# Four-wheel levelling robot platform

**Who needs it, and why**
- A start-up is testing drinks service in cafés and care homes that have ramps between rooms.
- It needs its first units with users soon, then 5 a year. The users' own technicians will maintain them with hand tools.

**What it must do**
- Carry 1 kg on a flat deck, typically one filled glass.
- Hold the deck within 2° of level, either straight up a 12° ramp or across an 8° slope.
- Level again within 2 s of a change to the steepest slope.
- Drive at 0.5 m/s on flat floor.
- Turn round inside a 1.8 m circle, measured over everything that sticks out.
- Show the way ahead, and notice a step down before the front wheels reach it.
- Run for 1 hour on a charge, at an average draw of 36 W.

**Limits**
- Passes an 800 mm doorway at any steering angle.
- At most 10 kg with its payload, so that one person can lift it.
- Indoors, dry floors, 5 to 35 °C.
- A drink spilt on the deck must not reach the battery or the boards.
- One stop button cuts all drives. The deck must not drop suddenly when it does.

**What it must fit**
- The buyer's 11.1 V, 4 Ah lithium packs, 136 x 43 x 26 mm. Changing one takes hand tools and a few minutes.
- The buyer's computer board, 85 x 56 mm, with four holes at 58 x 49 mm.

**Cost**
- €8,000 a unit for bought parts, material and shop time.
- At most €2,000 spent before the first unit.

## Design

## What the slopes and the floor ask

I set the wheelbase at 360 mm and the track at 558 mm. A 12° ramp then needs 360 x tan 12° = 77 mm of height between the axles, and an 8° side slope needs 558 x tan 8° = 78 mm. Each wheel gets 100 mm of stroke.

I aim for 7 kg, but adding up the pieces gives about 8 kg, so I size the drives for 8 kg plus 1 kg of payload. On an uneven floor a stiff four-wheeler can stand on two diagonal wheels: 9 x 9.81 / 2 = 44 N each. With a grip of 0.6 the tyre can push 26.5 N.

## A crank at each wheel

A vertical slide with a screw holds its height without power. But with a 2 mm lead it needs about 38 turns in 2 s, or 1,150 rpm, plus a guide and a position sensor. A 50 mm crank gives the 100 mm in half a turn, straight from a geared servo with an encoder.

The weight's torque is worst with the crank level: 44 N x 50 mm = 2.2 N m. An XM540-class servo is rated here at 2.5 N m, a quarter of its stall, and turns half a turn in 180 / 168 = 1.1 s unloaded. It needs no further gears.

## Keeping the wheel motor upright

If the wheel servo were bolted to the crank arm, its reaction, 26.5 N x 101.5 mm = 2.7 N m, would land on the lift servo on top of the 2.2 N m. Its cable would also wind up as the crank turns.

So the arm holds three gears. A sun with 23 teeth is fixed to the steering knuckle, an idler with 17 runs in the arm, and a planet with 23 carries the wheel servo. Equal end gears keep the servo upright and pass its reaction to the knuckle. At module 1.25 the two meshes add up to exactly 50 mm. The tooth force is 2.7 N m / 14.4 mm = 188 N. With 1.5 for the notch, the brass idler's teeth see 1.5 x 188 / (7.2 x 1.25 x 0.3) = 104 N/mm², against about 140 in fatigue; wear on the 7075 gears is to be tested. This costs three gears a corner, where a levelling motor would cost another servo.

## Turning inside 1.8 m

With front steering only, at 30°, the outer front hub sweeps a circle of about 2.3 m. With all four wheels steering, the turning centre lies 180 / tan 30° + 135 = 447 mm from the robot's middle, and the circle shrinks to about 1.6 m. All four corners steer.

The tyre runs 144 mm outside the steering axis, because arm, carrier and servo lie between. Its grip makes 26.5 N x 144 mm = 3.8 N m. An XM430-class servo is rated near 0.95 N m, so a 13-tooth pinion drives a 57-tooth sector, for 3.9 N m after losses. The current limit holds the peak to 10.5 N m, which still puts 10.5 / 0.0228 / cos 20° = 490 N on the teeth. I keep that off the servo's horn: the pinion has a bearing above and below its teeth, and an Oldham slider passes only torque. Both gears are C45 with hardened teeth.

The wheel's load tilts the knuckle by 44 N x 144 mm = 6.3 N m. The two 6901 bearings stand 68 mm apart, so each takes 93 N from it. The upper one also carries the steering teeth's peak, 490 x 72 / 68 = 519 N.

## Driving the lift through the steering axis

With the lift servo outside the steering axis, its 44 mm depth could push the tyre out as far as 188 mm, where steering would need 5.0 N m. It stays in the body instead and drives through a universal joint centred on the steering axis. A current limit of 3 A would keep the servo to 7.1 N m, below the joint's 8 N m with the wheels straight. But at full lock the joint's output could reach 7.1 / cos 30° = 8.2 N m, too much for a part that holds the deck up. The steering's hard stops stand at 33°, which allows 8 x cos 33° = 6.7 N m, so the limit is 2.8 A at every steering angle. It must come down further if the joint's maker rates it lower at full lock.

A short stub on the joint's inner end has a hexagon that slides in the drive hub, so the leg alone sets the joint's centre.

## The wheel

An MX-64-class servo turns at 58 rpm. An 8 inch wheel makes that 0.62 m/s; a 150 mm wheel would reach only 0.46. On the 12° ramp at 9 kg each wheel needs 88 x sin 12° / 4 x 0.1015 = 0.46 N m, against 1.35 rated.

The wheel runs on two 6902 bearings on a hollow spindle, and the axle inside brings torque only, through a second Oldham slider.

## Making five a year

Moulds would use up the money allowed before the first unit. The body and the larger leg pieces are printed in PLA, which is stiff but may creep at bearing seats and the knuckle's clamp in a 35 °C room; the computer lowers the body if a servo reaches 50 °C. Printed seats are not true enough for bearings, so these are milled afterwards, and dowel holes are reamed. The body is three tubs bolted end to end, none larger than 202 x 160 mm, which suits a desktop printer.

Metal goes where teeth, hexagons and clamped joints would crush plastic: 7075 for most of it, C45 for the lift shafts and steering gears. Nearly all of it is turned, milled or hobbed from bar.

## Spills, power and wires

A gutter under the slot behind the front deck, and a chute under the rear deck's window, lead liquid past battery and boards to 5 mm drains in the floor. The slot is cut 4 mm wide into the middle cover's edge, as level decks would leave only a joint of 0.2 mm there. The window also lets out the computer's warm air.

Each side's servos share a rail with a peak of 2 x (2.8 + 1.4 + 3.9) = 16.2 A, behind a 20 A fuse. The stop button opens relays and transistors on both rails. A 1 ohm resistor across each rail then brakes the motors.

The wheel servo's wires arch from the housing's lid over the arm, with 200 mm free where the longest pose takes 185.

A webcam looks ahead. A ranger in the nose looks down, 124 mm ahead of the front tyres' contact when the cranks hang down.

## Building and service

The tubs are joined first, then come lift servos and end walls. Each leg is built on the bench and plugged into its drive hub. The ledge closes on it from below and the shelf from above. Sector and steering housing follow, then trays, boards and battery, and lids and decks last.

Four screws free the rear deck with the middle cover, and the battery lifts out. It can also charge in place.

## Check against the brief

- **Payload, 1 kg:** drives sized for it, except for the overloads below; deck to be tested.
- **12° ramp, 8° slope:** stroke met, 77 and 78 mm of 100. On the 12° ramp the nose clears the ground by about 16 mm; near 14° it touches.
- **Level within 2°:** to be tested. The front deck sits level like the rear one: a slope of 2.7° would open the slot above the gutter without a cut, but miss the limit by 0.7°. The stub's play is about 2° at the crank, or 1.7 mm at the wheel.
- **2 s to level:** 1.1 s for the full stroke unloaded; to be tested under load.
- **0.5 m/s:** 0.62 m/s unloaded; to be tested with payload.
- **1.8 m circle:** met without the new rangers and brakes, about 1.6 m, if the two inner wheels' cranks don't both point inward. The controller bars that pose, as those wheels would meet.
- **Doorway:** met without the new rangers and brakes, 623 mm straight and 686 mm at full lock with cranks level.
- **10 kg:** about 9 kg with payload by estimate, without the new rangers and brakes; to be weighed with them.
- **1 hour:** 44.4 Wh / 36 W = 1.2 h to an empty pack, but at the usual 80% discharge 0.8 x 44.4 / 36 = 0.99 h, just missed. The draw is to be measured, with the rear brakes held open, and must come down to 35.5 W with them, unless the buyer allows a deeper discharge.
- **View ahead:** to be tested; the webcam looks over the nose.
- **Step down:** straight on, 124 mm is 0.25 s at 0.5 m/s, or 0.15 s with the cranks forward; to be tested. Missed if the edge slants by more than about 24°, or 15° with the cranks forward, as a tyre 279 mm to the side then gets there first. Each front carrier needs its own ranger ahead of the tyre; turning circle and doorway must then be worked out again.
- **Spills:** to be tested; the test must also show that the 4 mm slot drains.
- **Stop button:** cuts all twelve drives. There are no holding brakes, so the body sinks, by estimate at 50 mm/s, and on a ramp the wheels creep; to be tested. Each rear wheel needs a brake that springs shut without power and holds 88 x sin 12° x 0.1015 = 1.9 N m; its room, weight and draw have to be worked out. As the steering is cut too, the braked wheels may swing from straight to its stops and let the body roll 144 x sin 33° = 78 mm down the ramp; to be tested. If they do, the steering needs brakes too.
- **Battery and computer:** met; the cradle is 137 x 44 mm inside, and the board's standoffs stand at 58 x 49 mm. A battery change is to be timed.
- **Hand tools:** met for battery and boards; missed for the pressed-in bearings and gears of legs and steering. A whole leg comes off with hand tools, and so do ledge, shelf and steering housing: would the buyer keep spares of these, with one leg for the front and one for the rear, and have worn ones repaired in a workshop?
- **5 to 35 °C:** to be tested; PLA softens near 60 °C, and the servos may reach 50 °C. If seats creep, those pieces need a more heat-resistant plastic.
- **Cost:** not costed; before release, a unit must be added up against €8,000 and the first outlay against €2,000. Printing, direct lift and wheel drives, and gears in place of four more servos serve it.

Some weak spots stay open. At full lock the lift needs 2.2 / cos 30° = 2.54 N m, just over its 2.5 rating, and 3.0 with the tyre at its grip. With the crank level the tyre's contact lies 152 mm from the steering axis, so steering can need 26.5 x 0.152 = 4.0 N m, against 3.9 rated. The wheel servo reaches twice its rating at full grip. So far only the computer's 50 °C limit ends these loads: the controller must also limit their time, to be worked out from the servos' heating, or larger servos must go in. The load on the wheel also passes through the wheel servo's plastic case. Its threads and seams have to be worked out; if too weak, a metal bracket must bridge them.

I have yet to put the rear brakes and the two extra rangers into the model that follows. I won't release it without them and the buyer's consent to keep those spares.

design.py (build123d, millimetres) builds the pieces and their assembly, and ends with product, the parts list, where each made piece names the folder of its shop programs. Its other words: bodies: what moves as one, the first standing still; joins: how the copies of a body hold; joints: a tree, each at 0 in the pose drawn; loops: pins that close a linkage; couples: gears, screws, belts and cables; rolls: how it runs on the floor; cables: drawn only; order: each copy with the way it comes from, and how far; show: about six seconds of the product at work; along: threaded on before the wire is fixed; carries: the load of its use; yearly: how many are made in a year; spec: the ratings, loads, sizes and flows of such a product; drives: what moves each axis; tools: tool points with their payload. Part 1 of 4:

FILE: design.py
"""Four-wheel levelling platform: each corner steers, swings its wheel round a 50 mm crank, and drives it.

x is the robot's left, y its rear. Heights (_Z) count from the lift axes, and places across a corner (_U) outward from its steering axis.
"""
import math
from functools import cache

from build123d import *


# Axes
WHEEL_D, TYRE_W = 203, 31
CRANK = 50
AXIS_HEIGHT = WHEEL_D / 2 + CRANK
STEER_X, STEER_Y = 135, 180
STEER_RANGE, STEER_STOP = 30, 33  # the controller's range, and the hard stops
WHEEL_U = 144
# side, end, arm's angle above rearward, first hub screw's angle above rearward
CORNERS = {
    "front right": (-1, -1, -21, 83),
    "rear right": (-1, 1, 11, 80),
    "front left": (1, -1, -90, -90),
    "rear left": (1, 1, -90, -90),
}

# Prints and their fastenings
WALL, LEAD, PLAY = 2.4, 0.4, 0.2
FLOAT = 0.4  # end play of the second bearing of a pair in prints
M25_HOLE, M3_HOLE, M4_HOLE = 2.9, 3.4, 4.5
M2_CLOSE, M25_CLOSE, M3_CLOSE = 2.2, 2.7, 3.2
REAMED = 0.1  # play of a shaft or dowel in a reamed print
M25_SINK, M3_SINK, M4_SINK, HEAD_SINK = 5, 6, 7.5, 3
PRINT_GRIP, PIN_GRIP, SEAT_GRIP, JOURNAL_GRIP = 0.08, 0.03, 0.01, 0.01  # interference: seats in prints, dowels in prints, seats in metal, journals
SLIP, JOURNAL_SLIP = 0.02, 0.01  # play of shafts and pilots in metal, and of journals that go in by hand
HEX_PLAY = 0.06  # taken off each milled hexagon that goes into a broached one
BREAK, SEAT_LEAD = 0.5, 0.3  # chamfers on turned ends and seats
INSERT_D, INSERT_L = 4, 5
NUT_T, SLOT_W, SLOT_H = 2.4, 5.8, 4

# Bearings: bore, outside, width, inner ring's outside
STEER_BEARING = (12, 24, 6, 15.8)  # 6901
PINION_BEARING, PINION_FLANGE = (5, 13, 4, 7.6), (15, 1)  # F695, with its flange's outside and width
TANG_BEARING, TANG_FLANGE = (8, 14, 4, 9.9), (15.6, 0.8)  # MF148
SHAFT_BEARING = (8, 16, 5, 10.6)  # 688
CRANK_BEARING = (8, 19, 6, 11.5)  # 698
ARM_BEARING = (25, 32, 4, 27.4)  # 6705
WHEEL_BEARING = (15, 28, 7, 19.2)  # 6902

# Wheel servo, to the sizes of a Dynamixel MX-64
SERVO_W, SERVO_NOSE, SERVO_TAIL, SERVO_T = 40.2, 13, 48.1, 41
SERVO_FLANGE, SERVO_WAIST, SERVO_SEAMS = 5, 31, (9, 29)
SERVO_ROWS, SERVO_PITCH = (-4, 18, 40), 34.6
SERVO_SOCKET = (35, 12)  # along the case, behind the face
HORN_D, HORN_H, HORN_PCD, HORN_BOSS_D, HORN_BOSS_H = 28, 4, 22, 10, 2
SEAM = 0.4
# Lift servo, to the sizes of a Dynamixel XM540, whose horn has the same boss and screws
LIFT_W, LIFT_NOSE, LIFT_TAIL, LIFT_T = 33.5, 13.75, 44.75, 44
LIFT_HOLES = [(x, y) for x in (-13.5, 13.5) for y in (-10.5, 41.5)]  # 27 x 52
LIFT_SOCKET = (35, 24)  # along the case, behind the face
LIFT_HORN_D, LIFT_HORN_H, LIFT_HORN_SUNK = 26, 2.6, 1
# Steering servo, to the sizes of a Dynamixel XM430
SMALL_W, SMALL_NOSE, SMALL_TAIL, SMALL_T = 28.5, 11.25, 35.25, 34
SMALL_HOLES = [(x, y) for x in (8, -32) for y in (-11, 11)]  # 22 x 40
SMALL_SOCKET = (-14, 16.5, 20)
SMALL_HORN_D, SMALL_HORN_H, SMALL_HORN_PCD, SMALL_HORN_SUNK = 20.5, 2, 16, 0.6

# At the joint, on 11.1 V: rated (from a quarter of stall) and peak N m, degrees a second
RATINGS = {
    "Wheel": {"rated": 1.35, "peak": 5.5, "speed": 348},
    "Lift": {"rated": 2.5, "peak": 6.7, "speed": 168},  # its current is limited to 2.8 A, for the universal joint at full lock
    "Steering": {"rated": 3.9, "peak": 10.5, "speed": 58},  # through 13:57 teeth at 95%; limited to 1.4 A, for the teeth
}

# Body
HALF_W, HALF_L, MIDDLE = 101, 210, 50
KEEL_Z, BELLY_Z, SILL_Z, RIM_Z, SHELF_Z, LID_Z, TOP_Z, DECK_Z = -32, -23, -14, 39, 47, 82, 94, 100
FLOOR_Z = BELLY_Z + WALL
INSIDE_X = HALF_W - WALL
PAD_X, PAD_Y = 93, 130  # the side wall is thick where it carries a corner
POST_X, LIFT_SCREW_X = 97, 97.5
BAND, ROUND_U = 60, -2  # width of ledge, shelf and housing, and the centre of their round end
PILLAR_Y, PILLAR_Z = 200, 27
POST_V, POST_D = 25, 8
END_WALL_X, END_WALL_T, KEEL_X = 91, 4, 47
FLANGE_T, FLANGE_X = 4, 82
TUB_BOLTS = [(s * 88, z) for s in (-1, 1) for z in (-12, 9)]
DOWEL_D, TUB_DOWELS = 4, [(s * 88, -1.5) for s in (-1, 1)]
SLOTS_MIDDLE, SLOTS_END, SLOT_Z = (-42, -10, 10, 42), (82, 125), 27
TRAY_SCREW_X, TRAY_Z, TRAY_T, STANDOFF = 94.5, 32.4, 3, 5
TRAY_X, TRAY_Y = INSIDE_X - 2 * PLAY, (58, 139)
BOARD_Z = TRAY_Z + TRAY_T + STANDOFF
FLOOR_SCREWS, FLOOR_NUT_Z = [(x, 200) for x in (-41.5, 0, 41.5)], -7
SHELF_SCREW_X, SHELF_SCREW_V, SHELF_NUT_Z = (49, 79), 18, 26
CAMERA_SLOT = (32, 28)
CAMERA_WAY, USB_PLUG = (7, 31), (17, 9)  # behind the webcam's foot
LEDGE_PILOT_X, LEDGE_PILOT_D = 60, 8
HORN_WAY_D = LIFT_HORN_D + 1.6
DRAIN_D, DRAINS_MIDDLE, DRAINS_END = 5, (80, -36), (20, 142)
SHELF_STEP_X, SHELF_STEP, SHELF_WAY_D = 33, 1.6, 28
SHELF_HOLLOW = ((18, 43), 50, (RIM_Z, RIM_Z + 3.6))

# Corner housing
HOUSING_U = PAD_X - STEER_X
POSTS_INNER = [(POST_X - STEER_X, s * POST_V) for s in (-1, 1)]
POSTS_OUTER = [(17, s * 17.5) for s in (-1, 1)]
SMALL_Z, SMALL_BED, SMALL_RAIL = 58, 3, 2  # the steering servo's face, the floor under it and the rails beside it
LID_SINK, LID_ROOF, SHELF_NUT_LOW = 5, 1.8, SHELF_Z - WALL - NUT_T
CABLE_NOTCH_V, CABLE_NOTCH_W, CABLE_NOTCH_Z = 17, 6, 74
LID_NOTCH_W, LID_NOTCH_U, LID_NOTCH_Z = 14, 17, 88
STRIP_Z, STRIP_W, STRIP_T, LED_PITCH, LEDS, SLEEVE_L = 71, 10, 0.4, 33.3, 5, 8

# Steering gears, under the servo
STEER_MODULE, PINION_TEETH, SECTOR_TEETH, PINION_SHIFT, STEER_BACKLASH = 0.8, 13, 57, 0.3, 0.06
PINION_REACH = STEER_MODULE * (PINION_TEETH + SECTOR_TEETH) / 2  # inboard of the steering axis
SECTOR_T, SECTOR_HUB_R, SECTOR_HEX = 5, 9, 10
SECTOR_HALF = 15 * 180 / SECTOR_TEETH  # 15 of the teeth are cut
SECTOR_Z = (SHELF_Z, SHELF_Z + SECTOR_T)  # its hub
MESH_W, SECTOR_RIM_R, SECTOR_WEB_R, SECTOR_WEB_T, SECTOR_FILLET, SECTOR_PLAY = 5, 15.5, 17.5, 2.4, 5.5, 0.6
PINION_Z, PINION_RECESS_D = RIM_Z + 0.1, PINION_FLANGE[0] + 2 * PLAY  # its foot's bearing lies just clear of the tub's rim
MESH_Z = RIM_Z + PINION_BEARING[2] + FLOAT  # the sector's rim hangs down to here, so that the pinion has a bearing on each side
TANG_SEAT_Z = MESH_Z + MESH_W + FLOAT
TANG_FLANGE_Z = TANG_SEAT_Z + TANG_BEARING[2] - TANG_FLANGE[1]
HOUSING_DOWELS, HOUSING_DOWEL_L, HOUSING_DOWEL_PLAY, HOUSING_DOWEL_DEPTH = [(-37, s * 18) for s in (-1, 1)], 12, 0.03, 5
SECTOR_WASHER = (4.3, 12, 1)  # ISO 7093 M4
UPPER_SEAT_Z = RIM_Z + STEER_BEARING[2]  # the lip of the kingpin's seat in the shelf
# Oldham coupling between horn and pinion
TANG_D, TANG_FLATS, TANG_Z = 7, 3, TANG_SEAT_Z + TANG_BEARING[2] + FLOAT
SLIDER_D, SLIDER_L, SLIDER_ARM, SLIDER_SLOT, SLIDER_CORNER = 11.4, 17.6, 4, 8.6, 1.1
SLIDER_TRAVEL, SLIDER_PLAY = 0.4, 0.1  # each way along the flanks, and across them
DRIVER_T, DRIVER_FLANGE, DRIVER_RIB = 2.7, 1.5, 7

# Decks
PIVOT_Z, PIVOT_D, PIVOT_L, PIVOT_DEPTH = 71, 6, 24, 14
PEDESTAL_X, PEDESTAL_R = (54, 74), 14
LUG_X, LUG_R, LUG_SCREW_X, LUG_SCREW_V = (33, PEDESTAL_X[0]), 14, 43, 19
LOCK_DROP, LOCK_HOLE, LOCK_SINK = 9, 4, 5  # the screw that locks each lug, under its pin
DECK_T, DECK_LIP, DECK_EDGE_R, DECK_RIB = 3, 14, 3, 9
TAB_X = INSIDE_X - 0.5 - WALL / 2  # the covers' tabs stand 0.5 inside the tub's rim, as wide prints scatter
SPILL_SLOT = 4  # in the middle cover's front edge, above the gutter
WINDOW_W, WINDOW_Y = 84, (80, 132)
DRIP_T, GUTTER_X, GUTTER_W, GUTTER_Z, CHUTE_END, CHUTE_Z = 1.2, 84, 10, (83, 91), 142, (91, 83)
RECEIVER = (13, 54, 22)
RECEIVER_AT = (-101.5, -78)

# Nose, ranger, webcam, glass
NOSE_W, NOSE_L, NOSE_H, NOSE_TIP, NOSE_RIB, NOSE_ROOT = 76, 108, 28, 5, 11, 8
NOSE_SCREWS = [(x, -10) for x in (-21, -10, 10, 21)]
RANGER, RANGER_Y, RANGER_Z, CAN_D, CAN_PITCH = (45, 20, 1.6), 94, 11.6, 16, 26  # HC-SR04
RANGER_BOX = (51, 26, 13)
CAMERA, CAMERA_Z, CAMERA_FOOT, CAMERA_BEZEL = (72, 31, 18), 35, 9, 4
GLASS_Y, GLASS_H, FLUTES = -8, 164, 24

# Knuckle
KNUCKLE_U, KNUCKLE_W = (-14, 33), 55
KNUCKLE_Z, FORK_Z = (-21, 38), (-14, 19.5)
BOSS_U, BOSS_R = 10, 33.5
WINDOW_U, WINDOW_H = (18, 22), 23
PINCH_BOLTS, SLIT = [(-9, 27), (28.5, 27)], 1
PINCH_SINK = 4  # of the outer bolt and its nut
BLADE_D, KINGPIN_FLATS, BLADE_Z, KINGPIN_PILOT_D, KINGPIN_THREAD = 25, 9, 22, 8, 12
LOWER_COLLAR_D = 15

# Lift drive
SHAFT_D, SHAFT_COLLAR_D, PIN_D = 8, 10.5, 3
JOINT_D, JOINT_HALF, JOINT_BORE_U, JOINT_PIN_U, JOINT_EAR = 16, 24, 13, 19, 6
COLLAR_D, COLLAR_U, COLLAR_SCREW_U, COLLAR_SINK, COLLAR_R = 35, (-33.5, -24.5), -29.5, 6.5, 2
COLLAR_SCREW_L, COLLAR_FACE = 8, 2
DRIVE_HUB_U, DRIVE_HUB_D, DRIVE_FLANGE = (HOUSING_U + LIFT_HORN_H, COLLAR_U[1] - COLLAR_FACE), 15.5, 3
STUB_HEX, STUB_HEAD_D, STUB_HEAD_L, STUB_PLAY = 10, 11.5, 3, 0.04
STUB_U, SHAFT_U = (-36.6, -14), (14, 60)
SHAFT_HEX, CRANK_HUB, CRANK_HUB_R, CRANK_HUB_T = 7, 28, 4, 6

# Arm and the gears that keep the carrier upright
ARM_U, ARM_END, ARM_W, CASE_T, COVER_T = 34, 22, 57, 16, 10
ARM_T = CASE_T + COVER_T
ARM_SCREWS = [(x, s * 23.5) for x in (-16, 18, 32, 66) for s in (-1, 1)]
ARM_PEGS, PEG_D = [(CRANK / 2, s * 23.5) for s in (-1, 1)], 4
ARM_SINK, ARM_NUT_Z, END_SCREW_Z, END_SINK = 3.4, 4, 21.4, 1.5
MODULE, SUN_TEETH, IDLER_TEETH, BACKLASH = 1.25, 23, 17, 0.1
GEAR_U, GEAR_W, GEAR_PLAY = 44, 8, 0.4
IDLER_PIN_D, IDLER_PIN_L, IDLER_PIN_U, IDLER_W, THRUST_D = 6, 20, 37, GEAR_W - 2 * GEAR_PLAY, 11
SUN_U, SUN_FLATS, SUN_MOUTH_D, SUN_WAIST_D, SUN_SEAT_U = 12, 23, 17.5, 13, 25.5
SUN_SHANK_D, SUN_SCREW_U, SUN_SCREW_Z = 24.8, 19, -17
SPACER_BORE, SPACER_T, THIN_SPACER_T = 25.1, 3, 1.5
DISC_D, DISC_T, WASHER_T, PILOT_L = 34, 4.5, 1.5, 3
OUTER_SEAT_U = 55
PLANET_U, PLANET_BORE, PLANET_PCD = (ARM_U + DISC_T, OUTER_SEAT_U + ARM_BEARING[2]), 10, 18

# Carrier, spindle, hub, wheel
CARRIER_U, BACK_T, FRAME_T = 61, 6.5, 8.5
CARRIER_W, CARRIER_LOW, CARRIER_HIGH = 55, -23, 57
CARRIER_SCREWS = [(0, 52.6), (-23.8, 6), (23.8, 6), (-21, -18.5), (21, -18.5)]
CARRIER_PLATE, PLATE_T = (40, -14.5, 22, 4), 3  # width, lower and upper edge, corner
PLATE_DOWEL_L, PLATE_DOWEL_HOLE = 10, 3.1  # the pilot centres the plate, and the dowel only clocks it
SERVO_FACE_U = CARRIER_U + BACK_T + SERVO_T
SPINDLE_PLATE, SPINDLE_T = (41, -18, 22, 4), 3  # width, lower and upper edge, corner
BELL_D, BELL_H, BELL_ROOM_D, BELL_ROOM_H = 34, 13, 29.2, 10
SCALLOP_D, SCALLOPS = 10, [(s * 19.8, -4.5) for s in (-1, 1)]  # room for two screw heads
SPINDLE_SHOULDER_D, SPINDLE_BORE, SPINDLE_L = 18.5, 9, 54.5
CLIP_GROOVE_D, CLIP_GROOVE_W = 14.3, 1.1  # DIN 471 15 x 1
AXLE_FLANGE, AXLE_HUB_D, AXLE_HUB_H, AXLE_FLATS = 3, 14, 5, 6
DOG, DOG_SLOT, DOG_SLOT_R = (26, 14, 6), 10, 1.6
DOG_PLAY = (0.03, PLAY)  # on the axle and in the cap
CAP_SLOT_L, CAP_SLOT_R, CAP_SLOT_DEPTH = 33, 3.2, 6.5
NAVE_D, NAVE_W, WHEEL_SPACER_BORE = 35, 32, 15.2
RIM_D, RIM_RING_D, RIM_INNER_D, RIM_W = 154, 135, 115, 26
SPOKES, WEB_W, WEB_T, FIN_T, FIN_HUB, FIN_RIM = 5, 15, 4, 3, 15, 11
HUB_U, CAP_U, CAP_T = 115, 165, 10
HUB_R, LOBE_R, LOBE_TIP, LOBE_ROOT, HUB_PCD = 29.5, 36, 7, 31, 57
HUB_NUT_U, HUB_SCREW_L, HUB_BEVEL = 154, 25, 3
HUB_FLUTE_D, HUB_FLUTE_PCD, HUB_FLOOR = 10, 37, 4

# Electrics
BATTERY, STRAP_W, STRAP_T = (136, 43, 26), 20, 1.2
BATTERY_Y, BATTERY_Z, BATTERY_WAY = -20, FLOOR_Z + STRAP_T, (176, 50)  # 20 for a finger at each end
LANE_X, LANE_Y = 89.5, (-72, 10)  # the leads pass the battery's way along the side walls
BOARD, BOARD_Y = (176, 80, 1.6), -99
BOARD_HOLES = [(x, y) for x in (-84, 0, 84) for y in (-36, 36)]
SERVO_PLUG_PITCH, SERVO_PLUG_Y = 13.5, -26
SERVO_PLUGS = {f"{end} {side} {drive}": (way * SERVO_PLUG_PITCH * (3 * i + k + 0.5), SERVO_PLUG_Y) for side, way in (("right", -1), ("left", 1))
               for i, end in enumerate(("front", "rear")) for k, drive in enumerate(("steering", "wheel", "lift"))}
PLUGS = {
    "battery": (-40.3, 26.5), "charge": (-43, 6), "bus": (84, -17), "switch": (9, 34), "converter": (19, 34), "stop": (29, 34),
    "balance": (41, 34), "rear right lights": (54, 34), "rear left lights": (66, 34),
    "receiver": (28, 22), "ranger": (41, 22), "front right lights": (54, 22), "front left lights": (66, 22), **SERVO_PLUGS,
}
CONTROLLER_AT, CONTROLLER_USB = (28, 7), (23, 0, 5)
USB_ROOM = 40  # in front of each USB socket: a straight plug, and the bend of its lead
COMPUTER, COMPUTER_AT = (85, 56, 1.6), (-10, 100)
COMPUTER_HOLES = [(x, y) for x in (-39, 19) for y in (-24.5, 24.5)]  # Raspberry Pi, 58 x 49
SENSOR, SENSOR_AT, SENSOR_HOLES = (28, 22, 1.6), (0, 17), [(-11, -8), (11, 8)]
CONVERTER, CONVERTER_AT, CONVERTER_HOLES = (62, 28, 1.6), (-50, 24), [(-28, -11), (28, 11)]
ADAPTER, ADAPTER_AT = (48, 18, 15), (54, 36)
WIRE_D, LEAD_D, TIE_D, SPLICE_L = 1.5, 3, 4.5, 10
WHEEL_WIRE_L = 200  # from the servo's tail on; the crank straight down, at full lock, takes 185
TAPPING = {2.2: 6.5, 2.9: 9.5}
STOP_AT, STOP_HOLE = (0, 15), 22.3
SWITCH_AT, SWITCH_CUT, SWITCH_PANEL = (31, 12), (13, 19.2), 2
JACK_AT, JACK_D, JACK_L = (-31, 12), 8, 13

UP = (Align.CENTER, Align.CENTER, Align.MIN)
TURNS = {"x": (0, 90, 0), "y": (-90, 0, 0), "z": (0, 0, 0)}


def polar(r, angle):
    return r * math.cos(math.radians(angle)), r * math.sin(math.radians(angle))


def circle_of(pcd, count, start=0):
    return [polar(pcd / 2, start + 360 * k / count) for k in range(count)]


def both(x, *rest):
    """A spot and its twin on the other side."""
    return [(-x, *rest), (x, *rest)]


def both_ways(x, y):
    """A spot and its twin toward the other end."""
    return [(x, -y), (x, y)]


def servo_holes(*rows):
    return [spot for row in rows for spot in both(SERVO_PITCH / 2, SERVO_ROWS[row])]


def on_axes(along, at, *spots, back=False):
    """Places at the station `at` on parallel axes through the spots; their z points along the axes, or back."""
    k = "xyz".index(along)
    return [Location((*s[:k], at, *s[k:]), TURNS[along]) * Rot(180 * back, 0, 0) for s in spots or [(0, 0)]]


def block(x, y, z, mode=Mode.ADD):
    """A box between two limits on each axis; a single size lies centred."""
    spans = [s if isinstance(s, tuple) else (-s / 2, s / 2) for s in (x, y, z)]
    with Locations(tuple(sum(s) / 2 for s in spans)):
        Box(*(abs(b - a) for a, b in spans), mode=mode)


def pocket(x, y, z):
    block(x, y, z, Mode.SUBTRACT)


def boss(d, start, end, *spots, along="z", mode=Mode.ADD):
    with Locations(*on_axes(along, (start + end) / 2, *spots)):
        Cylinder(d / 2, abs(end - start), mode=mode)


def bore(d, mouth, floor, *spots, along="z", lead=0):
    """Round holes from mouth to floor, with a lead-in chamfer."""
    boss(d, mouth, floor, *spots, along=along, mode=Mode.SUBTRACT)
    if lead:
        with Locations(*on_axes(along, mouth, *spots, back=floor < mouth)):
            Cone(d / 2 + lead, d / 2, lead, align=UP, mode=Mode.SUBTRACT)


def insert_holes(mouth, floor, *spots, along="z"):
    """Holes for heat-set inserts, with room for the screws' tips down to the floor."""
    bore(INSERT_D, mouth, mouth + math.copysign(INSERT_L, floor - mouth), *spots, along=along)
    bore(M3_HOLE, mouth, floor, *spots, along=along)


def nut_slots(seats, reach):
    """Slots for M3 nuts, which slide in along each seat's x and bear on the slot's roof."""
    with Locations(*seats):
        pocket((-3.4, reach), SLOT_W, (NUT_T - SLOT_H, NUT_T))


def turned(*outline):
    """Revolves an outline of (diameter, z) corners about z."""
    with BuildSketch(Plane.XZ) as section:
        Polygon(*[(d / 2, z) for d, z in outline], align=None)
    revolve(section.sketch, Axis.Z)


def turned_solid(outside):
    turned((0, outside[0][1]), *outside, (0, outside[-1][1]))


def hexagon(across, z):
    """With two flats square to x."""
    with BuildSketch(Plane.XY.offset(z)) as outline:
        RegularPolygon(across / 2, 6, major_radius=False, rotation=30)
    return outline.sketch


def hexagon_end(across, start, end):
    """Six flats on a turned end."""
    with BuildSketch(Plane.XY.offset(start)) as waste:
        Circle(across)
        add(hexagon(across, 0), mode=Mode.SUBTRACT)
    extrude(waste.sketch, end - start, dir=(0, 0, 1), mode=Mode.SUBTRACT)


def plate_outline(sizes, z, grow=0):
    width, low, high, corner = sizes
    with BuildSketch(Plane.XY.offset(z)) as outline:
        with Locations((0, (low + high) / 2)):
            RectangleRounded(width + 2 * grow, high - low + 2 * grow, corner + grow)
    return outline.sketch


def fan(r, half, hub_r, z):
    """A sector about +x, blended into a round hub."""
    with BuildSketch(Plane.XY.offset(z)) as outline:
        with BuildLine():
            Polyline(polar(r, half), (0, 0), polar(r, -half))
            ThreePointArc(polar(r, -half), (r, 0), polar(r, half))
        make_face()
        Circle(hub_r)
        fillet(outline.vertices().filter_by(lambda v: v.X > 0 and math.hypot(v.X, v.Y) < hub_r + 0.1), SECTOR_FILLET)
    return outline.sketch


def teeth(count, start, width, module=MODULE, shift=0, backlash=BACKLASH):
    """Involute teeth of 20 degrees, the first on +x."""
    pitch, pressure = module * count / 2, math.radians(20)
    base, tip, root = pitch * math.cos(pressure), tip_d(count, module, shift) / 2, pitch - (1.25 - shift) * module
    flank = max(base, root + 0.3 * module)

    def involute(r):
        angle = math.acos(base / r)
        return math.tan(angle) - angle

    radii = [flank + (tip - flank) * k / 4 for k in range(5)]
    thickness = math.pi / 2 + 2 * shift * math.tan(pressure) - backlash / module
    halves = [math.degrees(thickness / count + involute(pitch) - involute(r)) for r in radii]
    foot = halves[0] + math.degrees(0.15 * module / root)
    with BuildSketch(Plane.XY.offset(start)) as wheel:
        with BuildLine():
            for k in range(count):
                middle, step = 360 * k / count, 360 / count
                for side in (-1, 1):
                    Line(polar(root, middle + side * foot), polar(flank, middle + side * halves[0]))
                    Spline(*[polar(r, middle + side * half) for r, half in zip(radii, halves)])
                ThreePointArc(polar(tip, middle - halves[-1]), polar(tip, middle), polar(tip, middle + halves[-1]))
                ThreePointArc(polar(root, middle + foot), polar(root, middle + step / 2), polar(root, middle + step - foot))
        make_face()
    extrude(wheel.sketch, width, dir=(0, 0, 1))


def round_end(inner_u, z, inset=0):
    """Outline of ledge, shelf, housing and lid: round at the outer end, square at the inner."""
    with BuildSketch(Plane.XY.offset(z)) as outline:
        with Locations((ROUND_U, 0)):
            Circle(BAND / 2 - inset)
            Rectangle(ROUND_U - inner_u - inset, BAND - 2 * inset, align=(Align.MAX, Align.CENTER))
    return outline.sketch


def hub_outline(z):
    with BuildSketch(Plane.XY.offset(z)) as outline:
        Circle(HUB_R)
        with PolarLocations(0, SPOKES):
            Polygon((HUB_R - 5, -LOBE_ROOT / 2), (LOBE_R, -LOBE_TIP / 2), (LOBE_R, LOBE_TIP / 2), (HUB_R - 5, LOBE_ROOT / 2), align=None)
        fillet(outline.vertices().filter_by(lambda v: math.hypot(v.X, v.Y) > LOBE_R), 4)
    return outline.sketch


def wall_nuts(*ys):
    return [Location((s * TRAY_SCREW_X, y, SLOT_Z), (0, 0, 90 - 90 * s)) for y in ys for s in (-1, 1)]


def tray_screws(*ys):
    return [spot for y in ys for spot in both(TRAY_SCREW_X, y)]


POST_SPOTS = [spot for s in (-1, 1) for spot in both(POST_X, STEER_Y + s * POST_V)]
LIFT_SCREWS = [(STEER_Y - row, z) for z, row in LIFT_HOLES]
STEER_SCREWS = [(-PINION_REACH - x, y) for x, y in SMALL_HOLES]
FLOOR_NUTS = [Location((x, y, FLOOR_NUT_Z + NUT_T), (0, 0, 90)) * Rot(180, 0, 0) for x, y in FLOOR_SCREWS]
END_WALL_NUTS = [Location(spot, (0, 0, 90)) for spot in both(SHELF_SCREW_X[0], STEER_Y + SHELF_SCREW_V, SHELF_NUT_Z)]
END_WALL_INSERTS = both(SHELF_SCREW_X[1], STEER_Y + SHELF_SCREW_V)
SHELF_NUTS = [Pos(u, v, SHELF_NUT_LOW) for u, v in POSTS_OUTER]
LUG_SCREWS = [spot for s in (-1, 1) for spot in both(LUG_SCREW_X, s * LUG_SCREW_V)]
ARM_NUTS = [Location((x, y, ARM_NUT_Z), (0, 0, math.copysign(90, y))) for x, y in ARM_SCREWS]
HUB_NUTS = [Rot(0, 0, 360 * k / SPOKES) * Pos(HUB_PCD / 2, 0, HUB_NUT_U - HUB_U) for k in range(SPOKES)]
HORN_SCREWS, SMALL_HORN_SCREWS = circle_of(HORN_PCD, 4, 45), circle_of(SMALL_HORN_PCD, 4, 45)
PLANET_SCREWS, PLANET_DOWEL = circle_of(PLANET_PCD, 4, 45), (PLANET_PCD / 2, 0)
SPOKE_START = 180 / SPOKES
DECK_UNDER = DECK_Z - DECK_T - PIVOT_Z
CHAMBER_U = (GEAR_U - GEAR_PLAY, GEAR_U + GEAR_W + GEAR_PLAY)


def end_of(d, z, way):
    """The two corners of a chamfered end at z; way is +1 at the start of an outline and -1 at its end."""
    return [(d - 2 * BREAK, z), (d, z + way * BREAK)][::way]


def step(z, below, above):
    return [(below, z), (above, z)]


def tip_d(count, module=MODULE, shift=0):
    return module * (count + 2 + 2 * shift)


# Turned pieces, each as (diameter, z) corners of its outside
# g6 where a journal goes in by hand, so that nothing is pressed through the balls or a servo
PIN_JOURNAL, SPINDLE_D = (b[0] - JOURNAL_SLIP for b in (STEER_BEARING, WHEEL_BEARING))
SHAFT_JOURNAL = SHAFT_D + JOURNAL_GRIP / 2  # k5
PINION_JOURNAL, TANG_JOURNAL = PINION_BEARING[0] + 0.008, TANG_BEARING[0] - JOURNAL_SLIP  # m5 and g6
NECK_D = ARM_BEARING[0] + JOURNAL_GRIP
KINGPIN_TOP, PINION_TOP = SECTOR_Z[1] - PLAY, SMALL_Z - SMALL_HORN_H - FLOAT
KINGPIN = [*end_of(KINGPIN_PILOT_D - SLIP, FORK_Z[1], 1), *step(BLADE_Z, KINGPIN_PILOT_D - SLIP, BLADE_D), *step(KNUCKLE_Z[1] - PLAY, BLADE_D, LOWER_COLLAR_D),
           *step(RIM_Z, LOWER_COLLAR_D, PIN_JOURNAL), (PIN_JOURNAL, KINGPIN_TOP - 2 * BREAK), (PIN_JOURNAL - 4 * BREAK, KINGPIN_TOP)]
PINION_TIP_D, SECTOR_R = tip_d(PINION_TEETH, STEER_MODULE, PINION_SHIFT), tip_d(SECTOR_TEETH, STEER_MODULE, -PINION_SHIFT) / 2
PINION = [*end_of(PINION_JOURNAL, PINION_Z, 1), *step(PINION_Z + PINION_BEARING[2], PINION_JOURNAL, PINION_BEARING[3]),
          *step(MESH_Z, PINION_BEARING[3], TANG_JOURNAL), (TANG_JOURNAL, TANG_Z - BREAK), (TANG_D, TANG_Z), *end_of(TANG_D, PINION_TOP, -1)]
SLIDER_T = PINION_TOP - TANG_Z
DRIVER_BORE, DRIVER_SLOT = SLIDER_D + 2 * SLIDER_TRAVEL, (SLIDER_L + 2 * SLIDER_TRAVEL, SLIDER_ARM + SLIDER_PLAY)
LOWER_PIN = [*end_of(PIN_JOURNAL, -STEER_BEARING[2], 1), *step(0, PIN_JOURNAL, LOWER_COLLAR_D),
             *step(KNUCKLE_Z[0] - BELLY_Z, LOWER_COLLAR_D, STEER_BEARING[0] + PRINT_GRIP), *end_of(STEER_BEARING[0] + PRINT_GRIP, FORK_Z[0] - BELLY_Z, -1)]
DRIVE_HUB_L = DRIVE_HUB_U[1] - DRIVE_HUB_U[0]
DRIVE_HUB = [(LIFT_HORN_D, 0), *step(DRIVE_FLANGE, LIFT_HORN_D, DRIVE_HUB_D), *end_of(DRIVE_HUB_D, DRIVE_HUB_L, -1)]
STUB = [*end_of(STUB_HEAD_D, 0, 1), *step(STUB_HEAD_L, STUB_HEAD_D, SHAFT_D - SLIP), *end_of(SHAFT_D - SLIP, STUB_U[1] - STUB_U[0], -1)]
STUB_PIN_Z = -JOINT_PIN_U - STUB_U[0]
SHAFT = [*end_of(SHAFT_D - SLIP, 0, 1), *step(JOINT_HALF - SHAFT_U[0], SHAFT_D - SLIP, SHAFT_COLLAR_D),
         *step(SUN_SEAT_U - SHAFT_U[0], SHAFT_COLLAR_D, SHAFT_JOURNAL), *end_of(SHAFT_JOURNAL, SHAFT_U[1] - SHAFT_U[0], -1)]
SHAFT_THREAD_Z, SHAFT_PIN_Z, SHAFT_HEX_Z = ARM_U + END_SCREW_Z - SHAFT_U[0], JOINT_PIN_U - SHAFT_U[0], GEAR_U + GEAR_W - SHAFT_U[0]
SUN_TEETH_Z, SUN_SEAT_Z, SUN_FLATS_L, SUN_THREAD_Z = GEAR_U - SUN_U, SUN_SEAT_U - SUN_U, KNUCKLE_U[1] - SUN_U, SUN_SCREW_U - SUN_U
SUN_SEAT_D = SHAFT_BEARING[1] + JOURNAL_SLIP  # H7: this outer ring stands still under its load, and slides in with the shaft
CRANK_SEAT_D = CRANK_BEARING[1] - SEAT_GRIP
SUN_NECK = [*end_of(SUN_SHANK_D, 0, 1), (SUN_SHANK_D, SUN_FLATS_L), (NECK_D, SUN_FLATS_L + BREAK), (NECK_D, SUN_TEETH_Z)]
PLANET_TEETH_Z, PLANET_L = GEAR_U - PLANET_U[0], PLANET_U[1] - PLANET_U[0]
PLANET_NECK = [*end_of(NECK_D, 0, 1), *end_of(NECK_D, PLANET_L, -1)]
IDLER_BORE = IDLER_PIN_D + 0.05
PLATE_TOP = CARRIER_U + BACK_T - PLANET_U[1]
PLATE_BOSS = [*end_of(PLANET_BORE - SLIP, -PILOT_L, 1), *step(0, PLANET_BORE - SLIP, ARM_BEARING[3]), (ARM_BEARING[3], PLATE_TOP - PLATE_T)]
NAVE_Z, WHEEL_SPACER_L = WHEEL_U - NAVE_W / 2 - SERVO_FACE_U, NAVE_W - 2 * WHEEL_BEARING[2]
CLIP_GROOVE_Z = NAVE_Z + NAVE_W + PLAY  # the moulded nave may be a little wide
SPINDLE = [(BELL_D, 0), *step(BELL_H, BELL_D, SPINDLE_SHOULDER_D), *step(NAVE_Z, SPINDLE_SHOULDER_D, SPINDLE_D), *end_of(SPINDLE_D, SPINDLE_L, -1)]
AXLE_L, AXLE_PILOT = CAP_U + DOG[2] - SERVO_FACE_U - HORN_H, (HORN_BOSS_D + SLIP, HORN_BOSS_H + BREAK)
AXLE = [(HORN_D, 0), *step(AXLE_FLANGE, HORN_D, AXLE_HUB_D), *step(AXLE_HUB_H, AXLE_HUB_D, SHAFT_D), *end_of(SHAFT_D, AXLE_L, -1)]


# ---------------------------------------------------------------- body


def tub_joint(y, way, dowel_d):
    """Flange at a tub's open end, with its bolt and dowel holes"""
    inner = y + way * FLANGE_T
    block(2 * HALF_W, (y, inner), (BELLY_Z, TRAY_Z))
    pocket(2 * FLANGE_X, (y, inner), (FLOOR_Z + 4, TRAY_Z))
    bore(M4_HOLE, y, inner, *TUB_BOLTS, along="y")
    boss(2 * DOWEL_D, inner, inner + way * FLANGE_T, *TUB_DOWELS, along="y")  # blind, so that no dowel can walk out
    bore(dowel_d, y, inner + way, *TUB_DOWELS, along="y", lead=LEAD)


def tray_bosses(*ys):
    """Bosses on the side walls, each with a nut slot that opens to the outside."""
    for y in ys:
        with BuildSketch(Plane.XZ.offset(-y)) as side:
            Polygon((INSIDE_X, TRAY_Z), (TRAY_SCREW_X - 5, TRAY_Z), (TRAY_SCREW_X - 5, SLOT_Z - 3), (INSIDE_X, SLOT_Z - 13), align=None)
            mirror(about=Plane.YZ)
        extrude(side.sketch, 4.5, both=True)
    bore(M3_HOLE, TRAY_Z, SLOT_Z - 3, *tray_screws(*ys))
    nut_slots(wall_nuts(*ys), HALF_W - TRAY_SCREW_X)


@cache
def make_end_tub():
    inner_face = HALF_L - END_WALL_T
    with BuildPart() as tub:
        block(2 * HALF_W, (MIDDLE, HALF_L), (BELLY_Z, RIM_Z))
        fillet(tub.edges().filter_by(Axis.Z).group_by(Axis.Y)[-1], 3)
        with BuildSketch(Plane.XY.offset(SILL_Z)) as pillars:
            with Locations(*both((END_WALL_X + HALF_W + 1) / 2, (PILLAR_Y + HALF_L + 1) / 2)):
                RectangleRounded(HALF_W + 1 - END_WALL_X, HALF_L + 1 - PILLAR_Y, 3)
        extrude(amount=PILLAR_Z - SILL_Z)
        pocket(2 * INSIDE_X, (MIDDLE, PAD_Y), (FLOOR_Z, RIM_Z))
        pocket(2 * PAD_X, (PAD_Y, inner_face), (FLOOR_Z, RIM_Z))
        pocket(2 * END_WALL_X, (inner_face, HALF_L), (SILL_Z, RIM_Z))  # the end wall stands here
        pocket(2 * KEEL_X, (inner_face, HALF_L), (BELLY_Z, RIM_Z))
        block(WALL, (MIDDLE, STEER_Y), (FLOOR_Z, FLOOR_Z + 4))  # floor rib
        tub_joint(MIDDLE, 1, DOWEL_D + REAMED)
        tray_bosses(*SLOTS_END)
        with BuildSketch(Plane.YZ):  # way for the lift servo's horn, with a roof that prints without support
            with Locations((STEER_Y, 0)):
                Circle(HORN_WAY_D / 2)
                Polygon((-9, 10), (9, 10), (4, 15), (-4, 15), align=None)
        extrude(amount=HALF_W, both=True, mode=Mode.SUBTRACT)
        for side in (-1, 1):
            bore(M25_HOLE, side * HALF_W, side * PAD_X, *LIFT_SCREWS, along="x")
            bore(M25_SINK, side * HALF_W, side * LIFT_SCREW_X, *LIFT_SCREWS, along="x")
        insert_holes(RIM_Z, RIM_Z - 12, *POST_SPOTS)
        insert_holes(BELLY_Z, BELLY_Z + 8, *POST_SPOTS)
        bore(LEDGE_PILOT_D + PLAY, BELLY_Z, FLOOR_Z, *both(LEDGE_PILOT_X, STEER_Y), lead=LEAD)
        bore(DOWEL_D - PIN_GRIP, RIM_Z, RIM_Z - FLANGE_T, *both(POST_X, STEER_Y), lead=LEAD)  # locates the shelf
        bore(M3_HOLE, BELLY_Z, FLOOR_Z, *FLOOR_SCREWS)
        bore(DRAIN_D, FLOOR_Z, BELLY_Z, *both(*DRAINS_END))
    return tub.part


@cache
def make_middle_tub():
    length, width, _ = BATTERY
    reach = MIDDLE - FLANGE_T + BATTERY_Y  # from the battery's middle to the front flange
    with BuildPart() as tub:
        block(2 * HALF_W, 2 * MIDDLE, (BELLY_Z, RIM_Z))
        pocket(2 * INSIDE_X, 2 * MIDDLE, (FLOOR_Z, RIM_Z))
        for side in (-1, 1):
            tub_joint(side * MIDDLE, -side, DOWEL_D - PIN_GRIP)
        tray_bosses(*SLOTS_MIDDLE)
        with Locations((0, BATTERY_Y)):  # battery cradle, with slots and a groove that keeps the strap flush with the belly
            block(length + 1 + 2 * WALL, (-reach, (width + 1) / 2 + WALL), (FLOOR_Z, BATTERY_Z + 6))
            pocket(length + 1, width + 1, (BATTERY_Z, BATTERY_Z + 6))
            pocket(STRAP_W + 2 * PLAY, width, (BELLY_Z, BELLY_Z + STRAP_T))
            with GridLocations(0, width + STRAP_T, 1, 2):
                pocket(STRAP_W + 2 * PLAY, STRAP_T + 1.4, (BELLY_Z, FLOOR_Z))
            for side in (-1, 1):
                pocket(STRAP_W + 4, (side * (width / 2 - 1), side * reach), (FLOOR_Z, BATTERY_Z + 6))
        bore(DRAIN_D, FLOOR_Z, BELLY_Z, *both(*DRAINS_MIDDLE))  # under the gutter's ends
    return tub.part


def end_wall():
    """What both end walls share: plate, keel, and bosses for the floor's and the shelves' screws."""
    inner_face, boss_end = HALF_L - END_WALL_T, 193
    block(2 * (END_WALL_X - PLAY), (inner_face, HALF_L), (SILL_Z, RIM_Z))
    block(2 * (KEEL_X - PLAY), (inner_face, HALF_L), (KEEL_Z, SILL_Z))
    block(2 * SHELF_SCREW_X[1], (boss_end, inner_face), (RIM_Z - WALL, RIM_Z))
    with Locations(*[(x, 0) for x, _ in FLOOR_SCREWS]):
        block(10, (boss_end + 2, inner_face), (FLOOR_Z, FLOOR_NUT_Z + 6))
    with Locations(*both(SHELF_SCREW_X[0], 0), *both(SHELF_SCREW_X[1], 0)):
        block(10, (boss_end, inner_face), (SHELF_NUT_Z - 3.5, RIM_Z))
    bore(M3_HOLE, FLOOR_Z, FLOOR_NUT_Z + 6, *FLOOR_SCREWS)
    bore(M3_HOLE, RIM_Z, SHELF_NUT_Z - 3.5, *both(SHELF_SCREW_X[0], STEER_Y + SHELF_SCREW_V))
    insert_holes(RIM_Z, RIM_Z - 10, *END_WALL_INSERTS)
    nut_slots(FLOOR_NUTS + END_WALL_NUTS, 13)


@cache
def make_front_wall():
    with BuildPart() as wall:
        end_wall()
        boss(9, HALF_L - 8, HALF_L, *NOSE_SCREWS, along="y")
        insert_holes(HALF_L, HALF_L - 8, *NOSE_SCREWS, along="y")
        with Locations((CAMERA_SLOT[0], 0, CAMERA_SLOT[1])):
            pocket(SLOT_W, (HALF_L - END_WALL_T, HALF_L), SLOT_W)
        with Locations((CAMERA_WAY[0], 0, CAMERA_WAY[1])):  # passes the webcam's USB plug
            pocket(USB_PLUG[0], (HALF_L - END_WALL_T, HALF_L), USB_PLUG[1])
    return wall.part


@cache
def make_rear_wall():
    with BuildPart() as wall:
        end_wall()
        bore(STOP_HOLE, HALF_L, HALF_L - END_WALL_T, STOP_AT, along="y", lead=LEAD)
        with Locations((SWITCH_AT[0], 0, SWITCH_AT[1])):
            pocket(SWITCH_CUT[0], (HALF_L - END_WALL_T, HALF_L), SWITCH_CUT[1])
            pocket(SWITCH_CUT[0] + 3, (HALF_L - END_WALL_T, HALF_L - SWITCH_PANEL), SWITCH_CUT[1] + 4)
        bore(JACK_D + PLAY, HALF_L, HALF_L - END_WALL_T, JACK_AT, along="y", lead=LEAD)
        bore(2.4 * JACK_D, HALF_L - END_WALL_T, HALF_L - SWITCH_PANEL, JACK_AT, along="y")
    return wall.part


@cache
def make_ledge():
    inner_u, pilot_u = KEEL_X - STEER_X, LEDGE_PILOT_X - STEER_X
    _, seat_d, seat_h, ring_d = STEER_BEARING
    with BuildPart() as ledge:
        extrude(round_end(inner_u, KEEL_Z), BELLY_Z - KEEL_Z)
        chamfer(ledge.faces().sort_by(Axis.Z)[0].edges(), 0.8)
        with GridLocations(0, BAND / 2 - 2, 1, 2):  # hollow under the tub
            pocket((inner_u + 3, HOUSING_U - 2), BAND / 2 - 5, (KEEL_Z + WALL, BELLY_Z))
        boss(LEDGE_PILOT_D + 3, KEEL_Z, BELLY_Z, (pilot_u, 0))
        boss(LEDGE_PILOT_D, BELLY_Z, BELLY_Z + 2, (pilot_u, 0))
        chamfer(ledge.faces().sort_by(Axis.Z)[-1].edges(), LEAD)
        bore(seat_d - PRINT_GRIP, BELLY_Z, BELLY_Z - seat_h - FLOAT, lead=LEAD)
        bore(ring_d + 4, BELLY_Z, KEEL_Z + 2)
        bore(M3_HOLE, KEEL_Z, BELLY_Z, *POSTS_INNER)
        bore(M3_SINK, KEEL_Z, KEEL_Z + HEAD_SINK, *POSTS_INNER)
    return ledge.part


def gear_room(z, reach=SECTOR_R, inside=0):
    """What the sector sweeps between two radii. Its two straight walls are the steering's stops"""
    with BuildSketch(Plane.XY.offset(z)) as room:
        add(fan(reach + SECTOR_PLAY, SECTOR_HALF + STEER_STOP, SECTOR_HUB_R + SECTOR_PLAY, 0), rotation=180)
        if inside:
            Circle(inside - SECTOR_PLAY, mode=Mode.SUBTRACT)
    return room.sketch

@cache
def make_shelf():
    outer, inner = (x - STEER_X for x in reversed(PEDESTAL_X))
    (_, seat_d, _, ring_d), flange_z = STEER_BEARING, PINION_Z + PINION_FLANGE[1]
    with BuildPart() as shelf:
        extrude(round_end(PLAY / 2 - STEER_X, RIM_Z), SHELF_Z - RIM_Z)
        with Locations((-STEER_X, 0)):
            pocket((0, SHELF_STEP_X), BAND, (SHELF_Z - SHELF_STEP, SHELF_Z))
            pocket(*SHELF_HOLLOW)
            bore(SHELF_WAY_D, SHELF_Z, RIM_Z, lead=3)
            bore(M3_HOLE, SHELF_Z, RIM_Z, *[(x, s * SHELF_SCREW_V) for x in SHELF_SCREW_X for s in (-1, 1)])
        with BuildSketch(Plane.YZ.offset(inner)) as pedestal:
            with Locations((0, SHELF_Z)):
                Rectangle(2 * PEDESTAL_R, PIVOT_Z - SHELF_Z, align=(Align.CENTER, Align.MIN))
                Rectangle(2 * PEDESTAL_R + 12, 10, align=(Align.CENTER, Align.MIN))
            with Locations(*both(PEDESTAL_R + 6, SHELF_Z + 10)):
                Circle(6, mode=Mode.SUBTRACT)
            with Locations((0, PIVOT_Z)):
                Circle(PEDESTAL_R)
        extrude(amount=outer - inner)
        bore(PIVOT_D - PIN_GRIP, inner, inner + PIVOT_DEPTH, (0, PIVOT_Z), along="x", lead=LEAD)
        bore(LOCK_HOLE, inner, outer, (0, PIVOT_Z - LOCK_DROP), along="x")  # wide enough to set the lug level
        bore(M3_SINK + LEAD, outer, outer - LOCK_SINK, (0, PIVOT_Z - LOCK_DROP), along="x")
        extrude(gear_room(SHELF_Z - FLOAT), FLOAT, mode=Mode.SUBTRACT)
        extrude(gear_room(MESH_Z - FLOAT, inside=SECTOR_RIM_R), SHELF_Z - MESH_Z, mode=Mode.SUBTRACT)
        bore(seat_d - PRINT_GRIP, RIM_Z, UPPER_SEAT_Z, lead=LEAD)  # both seats from below
        bore((seat_d + ring_d) / 2, SHELF_Z, RIM_Z)
        bore(PINION_RECESS_D, RIM_Z, flange_z, (-PINION_REACH, 0))  # the tub's rim shuts the flange in
        bore(PINION_BEARING[1] - PRINT_GRIP, flange_z, SHELF_Z, (-PINION_REACH, 0), lead=SEAT_LEAD)
        bore(DOWEL_D + 2, RIM_Z, flange_z, (POST_X - STEER_X, 0))  # opens into the flange's recess, and leaves no skin
        bore(DOWEL_D + REAMED, flange_z, RIM_Z + FLANGE_T + 1, (POST_X - STEER_X, 0), lead=LEAD)
        bore(DOWEL_D - PIN_GRIP, SHELF_Z, RIM_Z, *HOUSING_DOWELS, lead=LEAD)
        bore(M3_HOLE, SHELF_Z, RIM_Z, *POSTS_INNER, *POSTS_OUTER)
        nut_slots(SHELF_NUTS, 12)
    return shelf.part


def housing_room(z):
    """The inside of housing and lid, which passes round the four screw posts"""
    posts = POSTS_INNER + POSTS_OUTER
    with BuildSketch(Plane.XY.offset(z)) as room:
        add(round_end(HOUSING_U, 0, WALL))
        with Locations(*posts):
            Circle(POST_D / 2, mode=Mode.SUBTRACT)
        fillet(room.vertices().filter_by(lambda v: min(math.dist((v.X, v.Y), post) for post in posts) < POST_D), 0.8)
    return room.sketch


@cache
def make_housing():
    """Its floor carries the pinion's upper bearing, which two dowels set in line with the one in the shelf."""
    floor, bed = SMALL_Z - SMALL_BED, (HOUSING_U, SMALL_TAIL - PINION_REACH)
    with BuildPart() as housing:
        extrude(round_end(HOUSING_U, SHELF_Z), LID_Z - SHELF_Z)
        extrude(housing_room(floor), LID_Z - floor, mode=Mode.SUBTRACT)
        block(bed, SMALL_W + 5, (floor, SMALL_Z + SMALL_RAIL))  # the servo's bed
        pocket((HOUSING_U + WALL, bed[1]), SMALL_W + 2 * PLAY, (SMALL_Z, SMALL_Z + SMALL_RAIL))
        rails = housing.edges().filter_by(Axis.X).filter_by_position(Axis.Z, SMALL_Z + 1, SMALL_Z + 3)
        chamfer(rails.filter_by_position(Axis.Y, -SMALL_W / 2 - 1, SMALL_W / 2 + 1), LEAD)
        extrude(gear_room(SHELF_Z), TANG_SEAT_Z - SHELF_Z, mode=Mode.SUBTRACT)
        extrude(gear_room(SHELF_Z, SECTOR_WEB_R), SECTOR_WEB_T + FLOAT, mode=Mode.SUBTRACT)
        bore(2 * (SECTOR_HUB_R + SECTOR_PLAY), SHELF_Z, SECTOR_Z[1] + FLOAT)
        bore(SMALL_HORN_D + 0.7, SMALL_Z, TANG_FLANGE_Z, (-PINION_REACH, 0))
        bore(TANG_BEARING[1] - PRINT_GRIP, TANG_FLANGE_Z, SHELF_Z, (-PINION_REACH, 0), lead=SEAT_LEAD)
        bore(DOWEL_D + HOUSING_DOWEL_PLAY, SHELF_Z, SHELF_Z + HOUSING_DOWEL_DEPTH, *HOUSING_DOWELS, lead=LEAD)
        bore(SECTOR_WASHER[1] + 1, SMALL_Z, SHELF_Z)
        bore(M25_HOLE, SHELF_Z, SMALL_Z, *STEER_SCREWS)
        bore(M25_SINK, SHELF_Z, floor, *STEER_SCREWS)
        for x, y in SMALL_HOLES[:2]:  # the two counterbores beside the horn open into its way, and leave no skin
            with Locations(Pos(-PINION_REACH, 0) * Rot(0, 0, math.degrees(math.atan2(y, -x)))):
                pocket((0, math.hypot(x, y)), M25_SINK, (TANG_FLANGE_Z, floor))
        bore(M3_HOLE, LID_Z, SHELF_Z, *POSTS_INNER, *POSTS_OUTER)
        with GridLocations(0, 2 * CABLE_NOTCH_V, 1, 2):
            pocket((HOUSING_U, HOUSING_U + WALL), CABLE_NOTCH_W, (CABLE_NOTCH_Z, LID_Z))
    return housing.part


@cache
def make_lid():
    posts = POSTS_INNER + POSTS_OUTER
    with BuildPart() as lid:
        extrude(round_end(HOUSING_U, LID_Z), TOP_Z - LID_Z)
        fillet(lid.faces().sort_by(Axis.Z)[-1].edges(), 2)
        extrude(housing_room(LID_Z), TOP_Z - LID_Z - LID_ROOF, mode=Mode.SUBTRACT)
        bore(M3_HOLE, TOP_Z, LID_Z, *posts)
        bore(M3_SINK, TOP_Z, TOP_Z - LID_SINK, *posts)
        pocket((LID_NOTCH_U, BAND / 2), LID_NOTCH_W, (LID_NOTCH_Z, TOP_Z))  # the wheel's cable leaves here
    return lid.part


@cache
def make_deck_lug():
    """About its pivot; x runs from its face at the pedestal."""
    width = LUG_X[1] - LUG_X[0]
    with BuildPart() as lug:
        with BuildSketch(Plane.YZ):
            Circle(LUG_R)
            Rectangle(2 * LUG_R, DECK_UNDER, align=(Align.CENTER, Align.MIN))
            with Locations((0, DECK_UNDER)):
                Rectangle(2 * LUG_SCREW_V + 9, 8, align=(Align.CENTER, Align.MAX))
        extrude(amount=-width)
        bore(PIVOT_D + REAMED, 0, PIVOT_DEPTH - PIVOT_L - 1, along="x", lead=LEAD)
        insert_holes(0, -8, (0, -LOCK_DROP), along="x")
        insert_holes(DECK_UNDER, DECK_UNDER - 8, *both_ways(LUG_SCREW_X - LUG_X[1], LUG_SCREW_V))
    return lug.part


def deck(part, gap):
    """What both decks share, about their pivot: plate, tongue between the housings, lip and skirts."""
    top, rim, joint = DECK_Z - PIVOT_Z, RIM_Z - PIVOT_Z, MIDDLE - STEER_Y
    tongue_x, shoulder = PAD_X - 2 * PLAY, -BAND / 2 - 2.5
    tab, tab_top = (joint + 58, joint + 68), DECK_UNDER + 1
    block(2 * HALF_W, (joint - 5, shoulder), (rim - 5, top))
    block(2 * tongue_x, (shoulder, BAND / 2), (top - DECK_LIP, top))
    roof = part.faces().sort_by(Axis.Z)[-1].edges()
    fillet(roof.group_by(Axis.Y)[-1] + roof.group_by(Axis.X)[0] + roof.group_by(Axis.X)[-1], DECK_EDGE_R)
    pocket(2 * INSIDE_X, (joint - 5, shoulder - WALL), (rim - 5, DECK_UNDER))
    pocket(2 * (tongue_x - WALL), (shoulder - WALL, BAND / 2 - WALL), (rim - 5, DECK_UNDER))
    pocket(2 * HALF_W, (joint - 20, 0), (rim - 20, rim))  # trimmed to the tub's rim
    pocket(2 * HALF_W, (joint - 20, joint + gap), (rim, top + 10))  # and to the middle cover
    with Locations(*both(TAB_X, 0)):  # tabs inside the tub's rim
        block(WALL, tab, (rim - 3, tab_top))
    with Locations(*both(INSIDE_X, 0)):
        block(WALL, tab, (rim, tab_top))
    bore(M3_HOLE, top, DECK_UNDER, *LUG_SCREWS)


@cache
def make_front_deck():
    edge, (_, length, height) = MIDDLE - STEER_Y + PLAY, RECEIVER
    low, high = (z - PIVOT_Z for z in GUTTER_Z)
    with BuildPart() as lid:
        deck(lid, PLAY)
        # What is spilt into the slot runs along this gutter, and drops clear of battery and board
        block(2 * INSIDE_X, (edge, edge + WALL), (low, DECK_UNDER))
        block(2 * GUTTER_X, (edge - GUTTER_W, edge), (low, high))
        pocket(2 * GUTTER_X, (edge - GUTTER_W + DRIP_T, edge), (low + DRIP_T, high))
        with Locations((0, -RECEIVER_AT[1] - STEER_Y, RIM_Z - PIVOT_Z)):
            pocket((INSIDE_X - WALL, HALF_W), length + 2, (0, height + 0.5))  # the receiver looks out here
    return lid.part


@cache
def make_rear_deck():
    joint, (start, end), spout = MIDDLE - STEER_Y, (y - STEER_Y for y in WINDOW_Y), CHUTE_END - STEER_Y
    high, low = (z - PIVOT_Z for z in CHUTE_Z)
    with BuildPart() as lid:
        deck(lid, 0)
        block(2 * INSIDE_X, (joint, joint + WALL), (DECK_UNDER - DECK_RIB, DECK_UNDER))  # glued to the middle cover
        # A chute under the window leads drips past the computer, and lets its warm air out
        for grow, mode in ((DRIP_T, Mode.ADD), (0, Mode.SUBTRACT)):
            with BuildSketch(Plane.YZ):
                Polygon((start - 1.5 * grow, DECK_UNDER), (start + DECK_UNDER - high - grow / 2, high - grow), (spout, low - grow), (spout, DECK_UNDER), align=None)
            extrude(amount=WINDOW_W / 2 + grow, both=True, mode=mode)
        block(WINDOW_W, (end, end + WALL), (DECK_UNDER - 2, DECK_UNDER))
        pocket(WINDOW_W, (start, end), (DECK_UNDER, DECK_UNDER + DECK_T))
    return lid.part


@cache
def make_middle_cover():
    under = DECK_Z - DECK_T
    with BuildPart() as cover:
        block(2 * HALF_W, 2 * MIDDLE, (RIM_Z, DECK_Z))
        fillet(cover.faces().sort_by(Axis.Z)[-1].edges().filter_by(Axis.Y), DECK_EDGE_R)
        pocket(2 * INSIDE_X, 2 * MIDDLE, (RIM_Z, under))
        pocket(2 * GUTTER_X, (-MIDDLE, SPILL_SLOT - MIDDLE), (under, DECK_Z))  # spills drop into the front deck's gutter
        with Locations((0, MIDDLE - WALL / 2), (0, 0), *both_ways(0, MIDDLE / 2)):  # ribs under the load
            block(2 * INSIDE_X, WALL, (under - DECK_RIB, under))
        with Locations(*both(HALF_W - DECK_RIB / 2 - 1, WALL / 2 - MIDDLE)):
            block(DECK_RIB - 2, WALL, (RIM_Z + 2, under))
        with Locations(*both(TAB_X, 25)):  # tabs inside the tub's rim
            block(WALL, 10, (RIM_Z - 3, under))
        with Locations(*both(INSIDE_X, 25)):
            block(WALL, 10, (RIM_Z, under))
    return cover.part


def standoffs(d, pilot, at, holes):
    spots = [(at[0] + x, at[1] + y) for x, y in holes]
    boss(d, TRAY_Z, BOARD_Z, *spots)
    bore(pilot, BOARD_Z, TRAY_Z, *spots)


def tray(span, screws, windows):
    """A plate across the tub with (x, y, width, length) windows."""
    with BuildSketch(Plane.XY.offset(TRAY_Z)) as plate:
        with Locations((0, sum(span) / 2)):
            RectangleRounded(2 * TRAY_X, abs(span[1] - span[0]), 3)
        for x, y, width, length in windows:
            with Locations((x, y)):
                RectangleRounded(width, length, 5, mode=Mode.SUBTRACT)
        with Locations(*tray_screws(*screws)):
            Circle(M3_HOLE / 2, mode=Mode.SUBTRACT)
    extrude(plate.sketch, TRAY_T)


def end_tray(way, windows):
    tray(tuple(way * y for y in TRAY_Y), [way * y for y in SLOTS_END], windows)
    with Locations(*both(HALF_W, 0)):  # clear of the thick walls
        pocket(2 * (HALF_W - PAD_X + 2 * PLAY), (way * (PAD_Y - 2 * PLAY), way * HALF_L), (TRAY_Z, BOARD_Z))


@cache
def make_front_tray():
    with BuildPart() as plate:
        end_tray(-1, [(x, BOARD_Y, 74, 62) for x in (-42, 42)])
        standoffs(7, 2.3, (0, BOARD_Y), BOARD_HOLES)
    return plate.part


@cache
def make_rear_tray():
    with BuildPart() as plate:
        end_tray(1, [(COMPUTER_AT[0] - 10, COMPUTER_AT[1], 46, 58), (54, COMPUTER_AT[1], 62, 58), (-72, COMPUTER_AT[1], 28, 58)])
        standoffs(6, 1.75, COMPUTER_AT, COMPUTER_HOLES)
    return plate.part


@cache
def make_middle_tray():
    reach = SLOTS_MIDDLE[-1] + 4
    with BuildPart() as plate:
        tray((-reach, reach), SLOTS_MIDDLE, [(0, BATTERY_Y - 5, BATTERY_WAY[0], BATTERY_WAY[1] + 10)])  # the battery lifts out here
        standoffs(6, 1.75, SENSOR_AT, SENSOR_HOLES)
        standoffs(6, 1.75, CONVERTER_AT, CONVERTER_HOLES)
    return plate.part
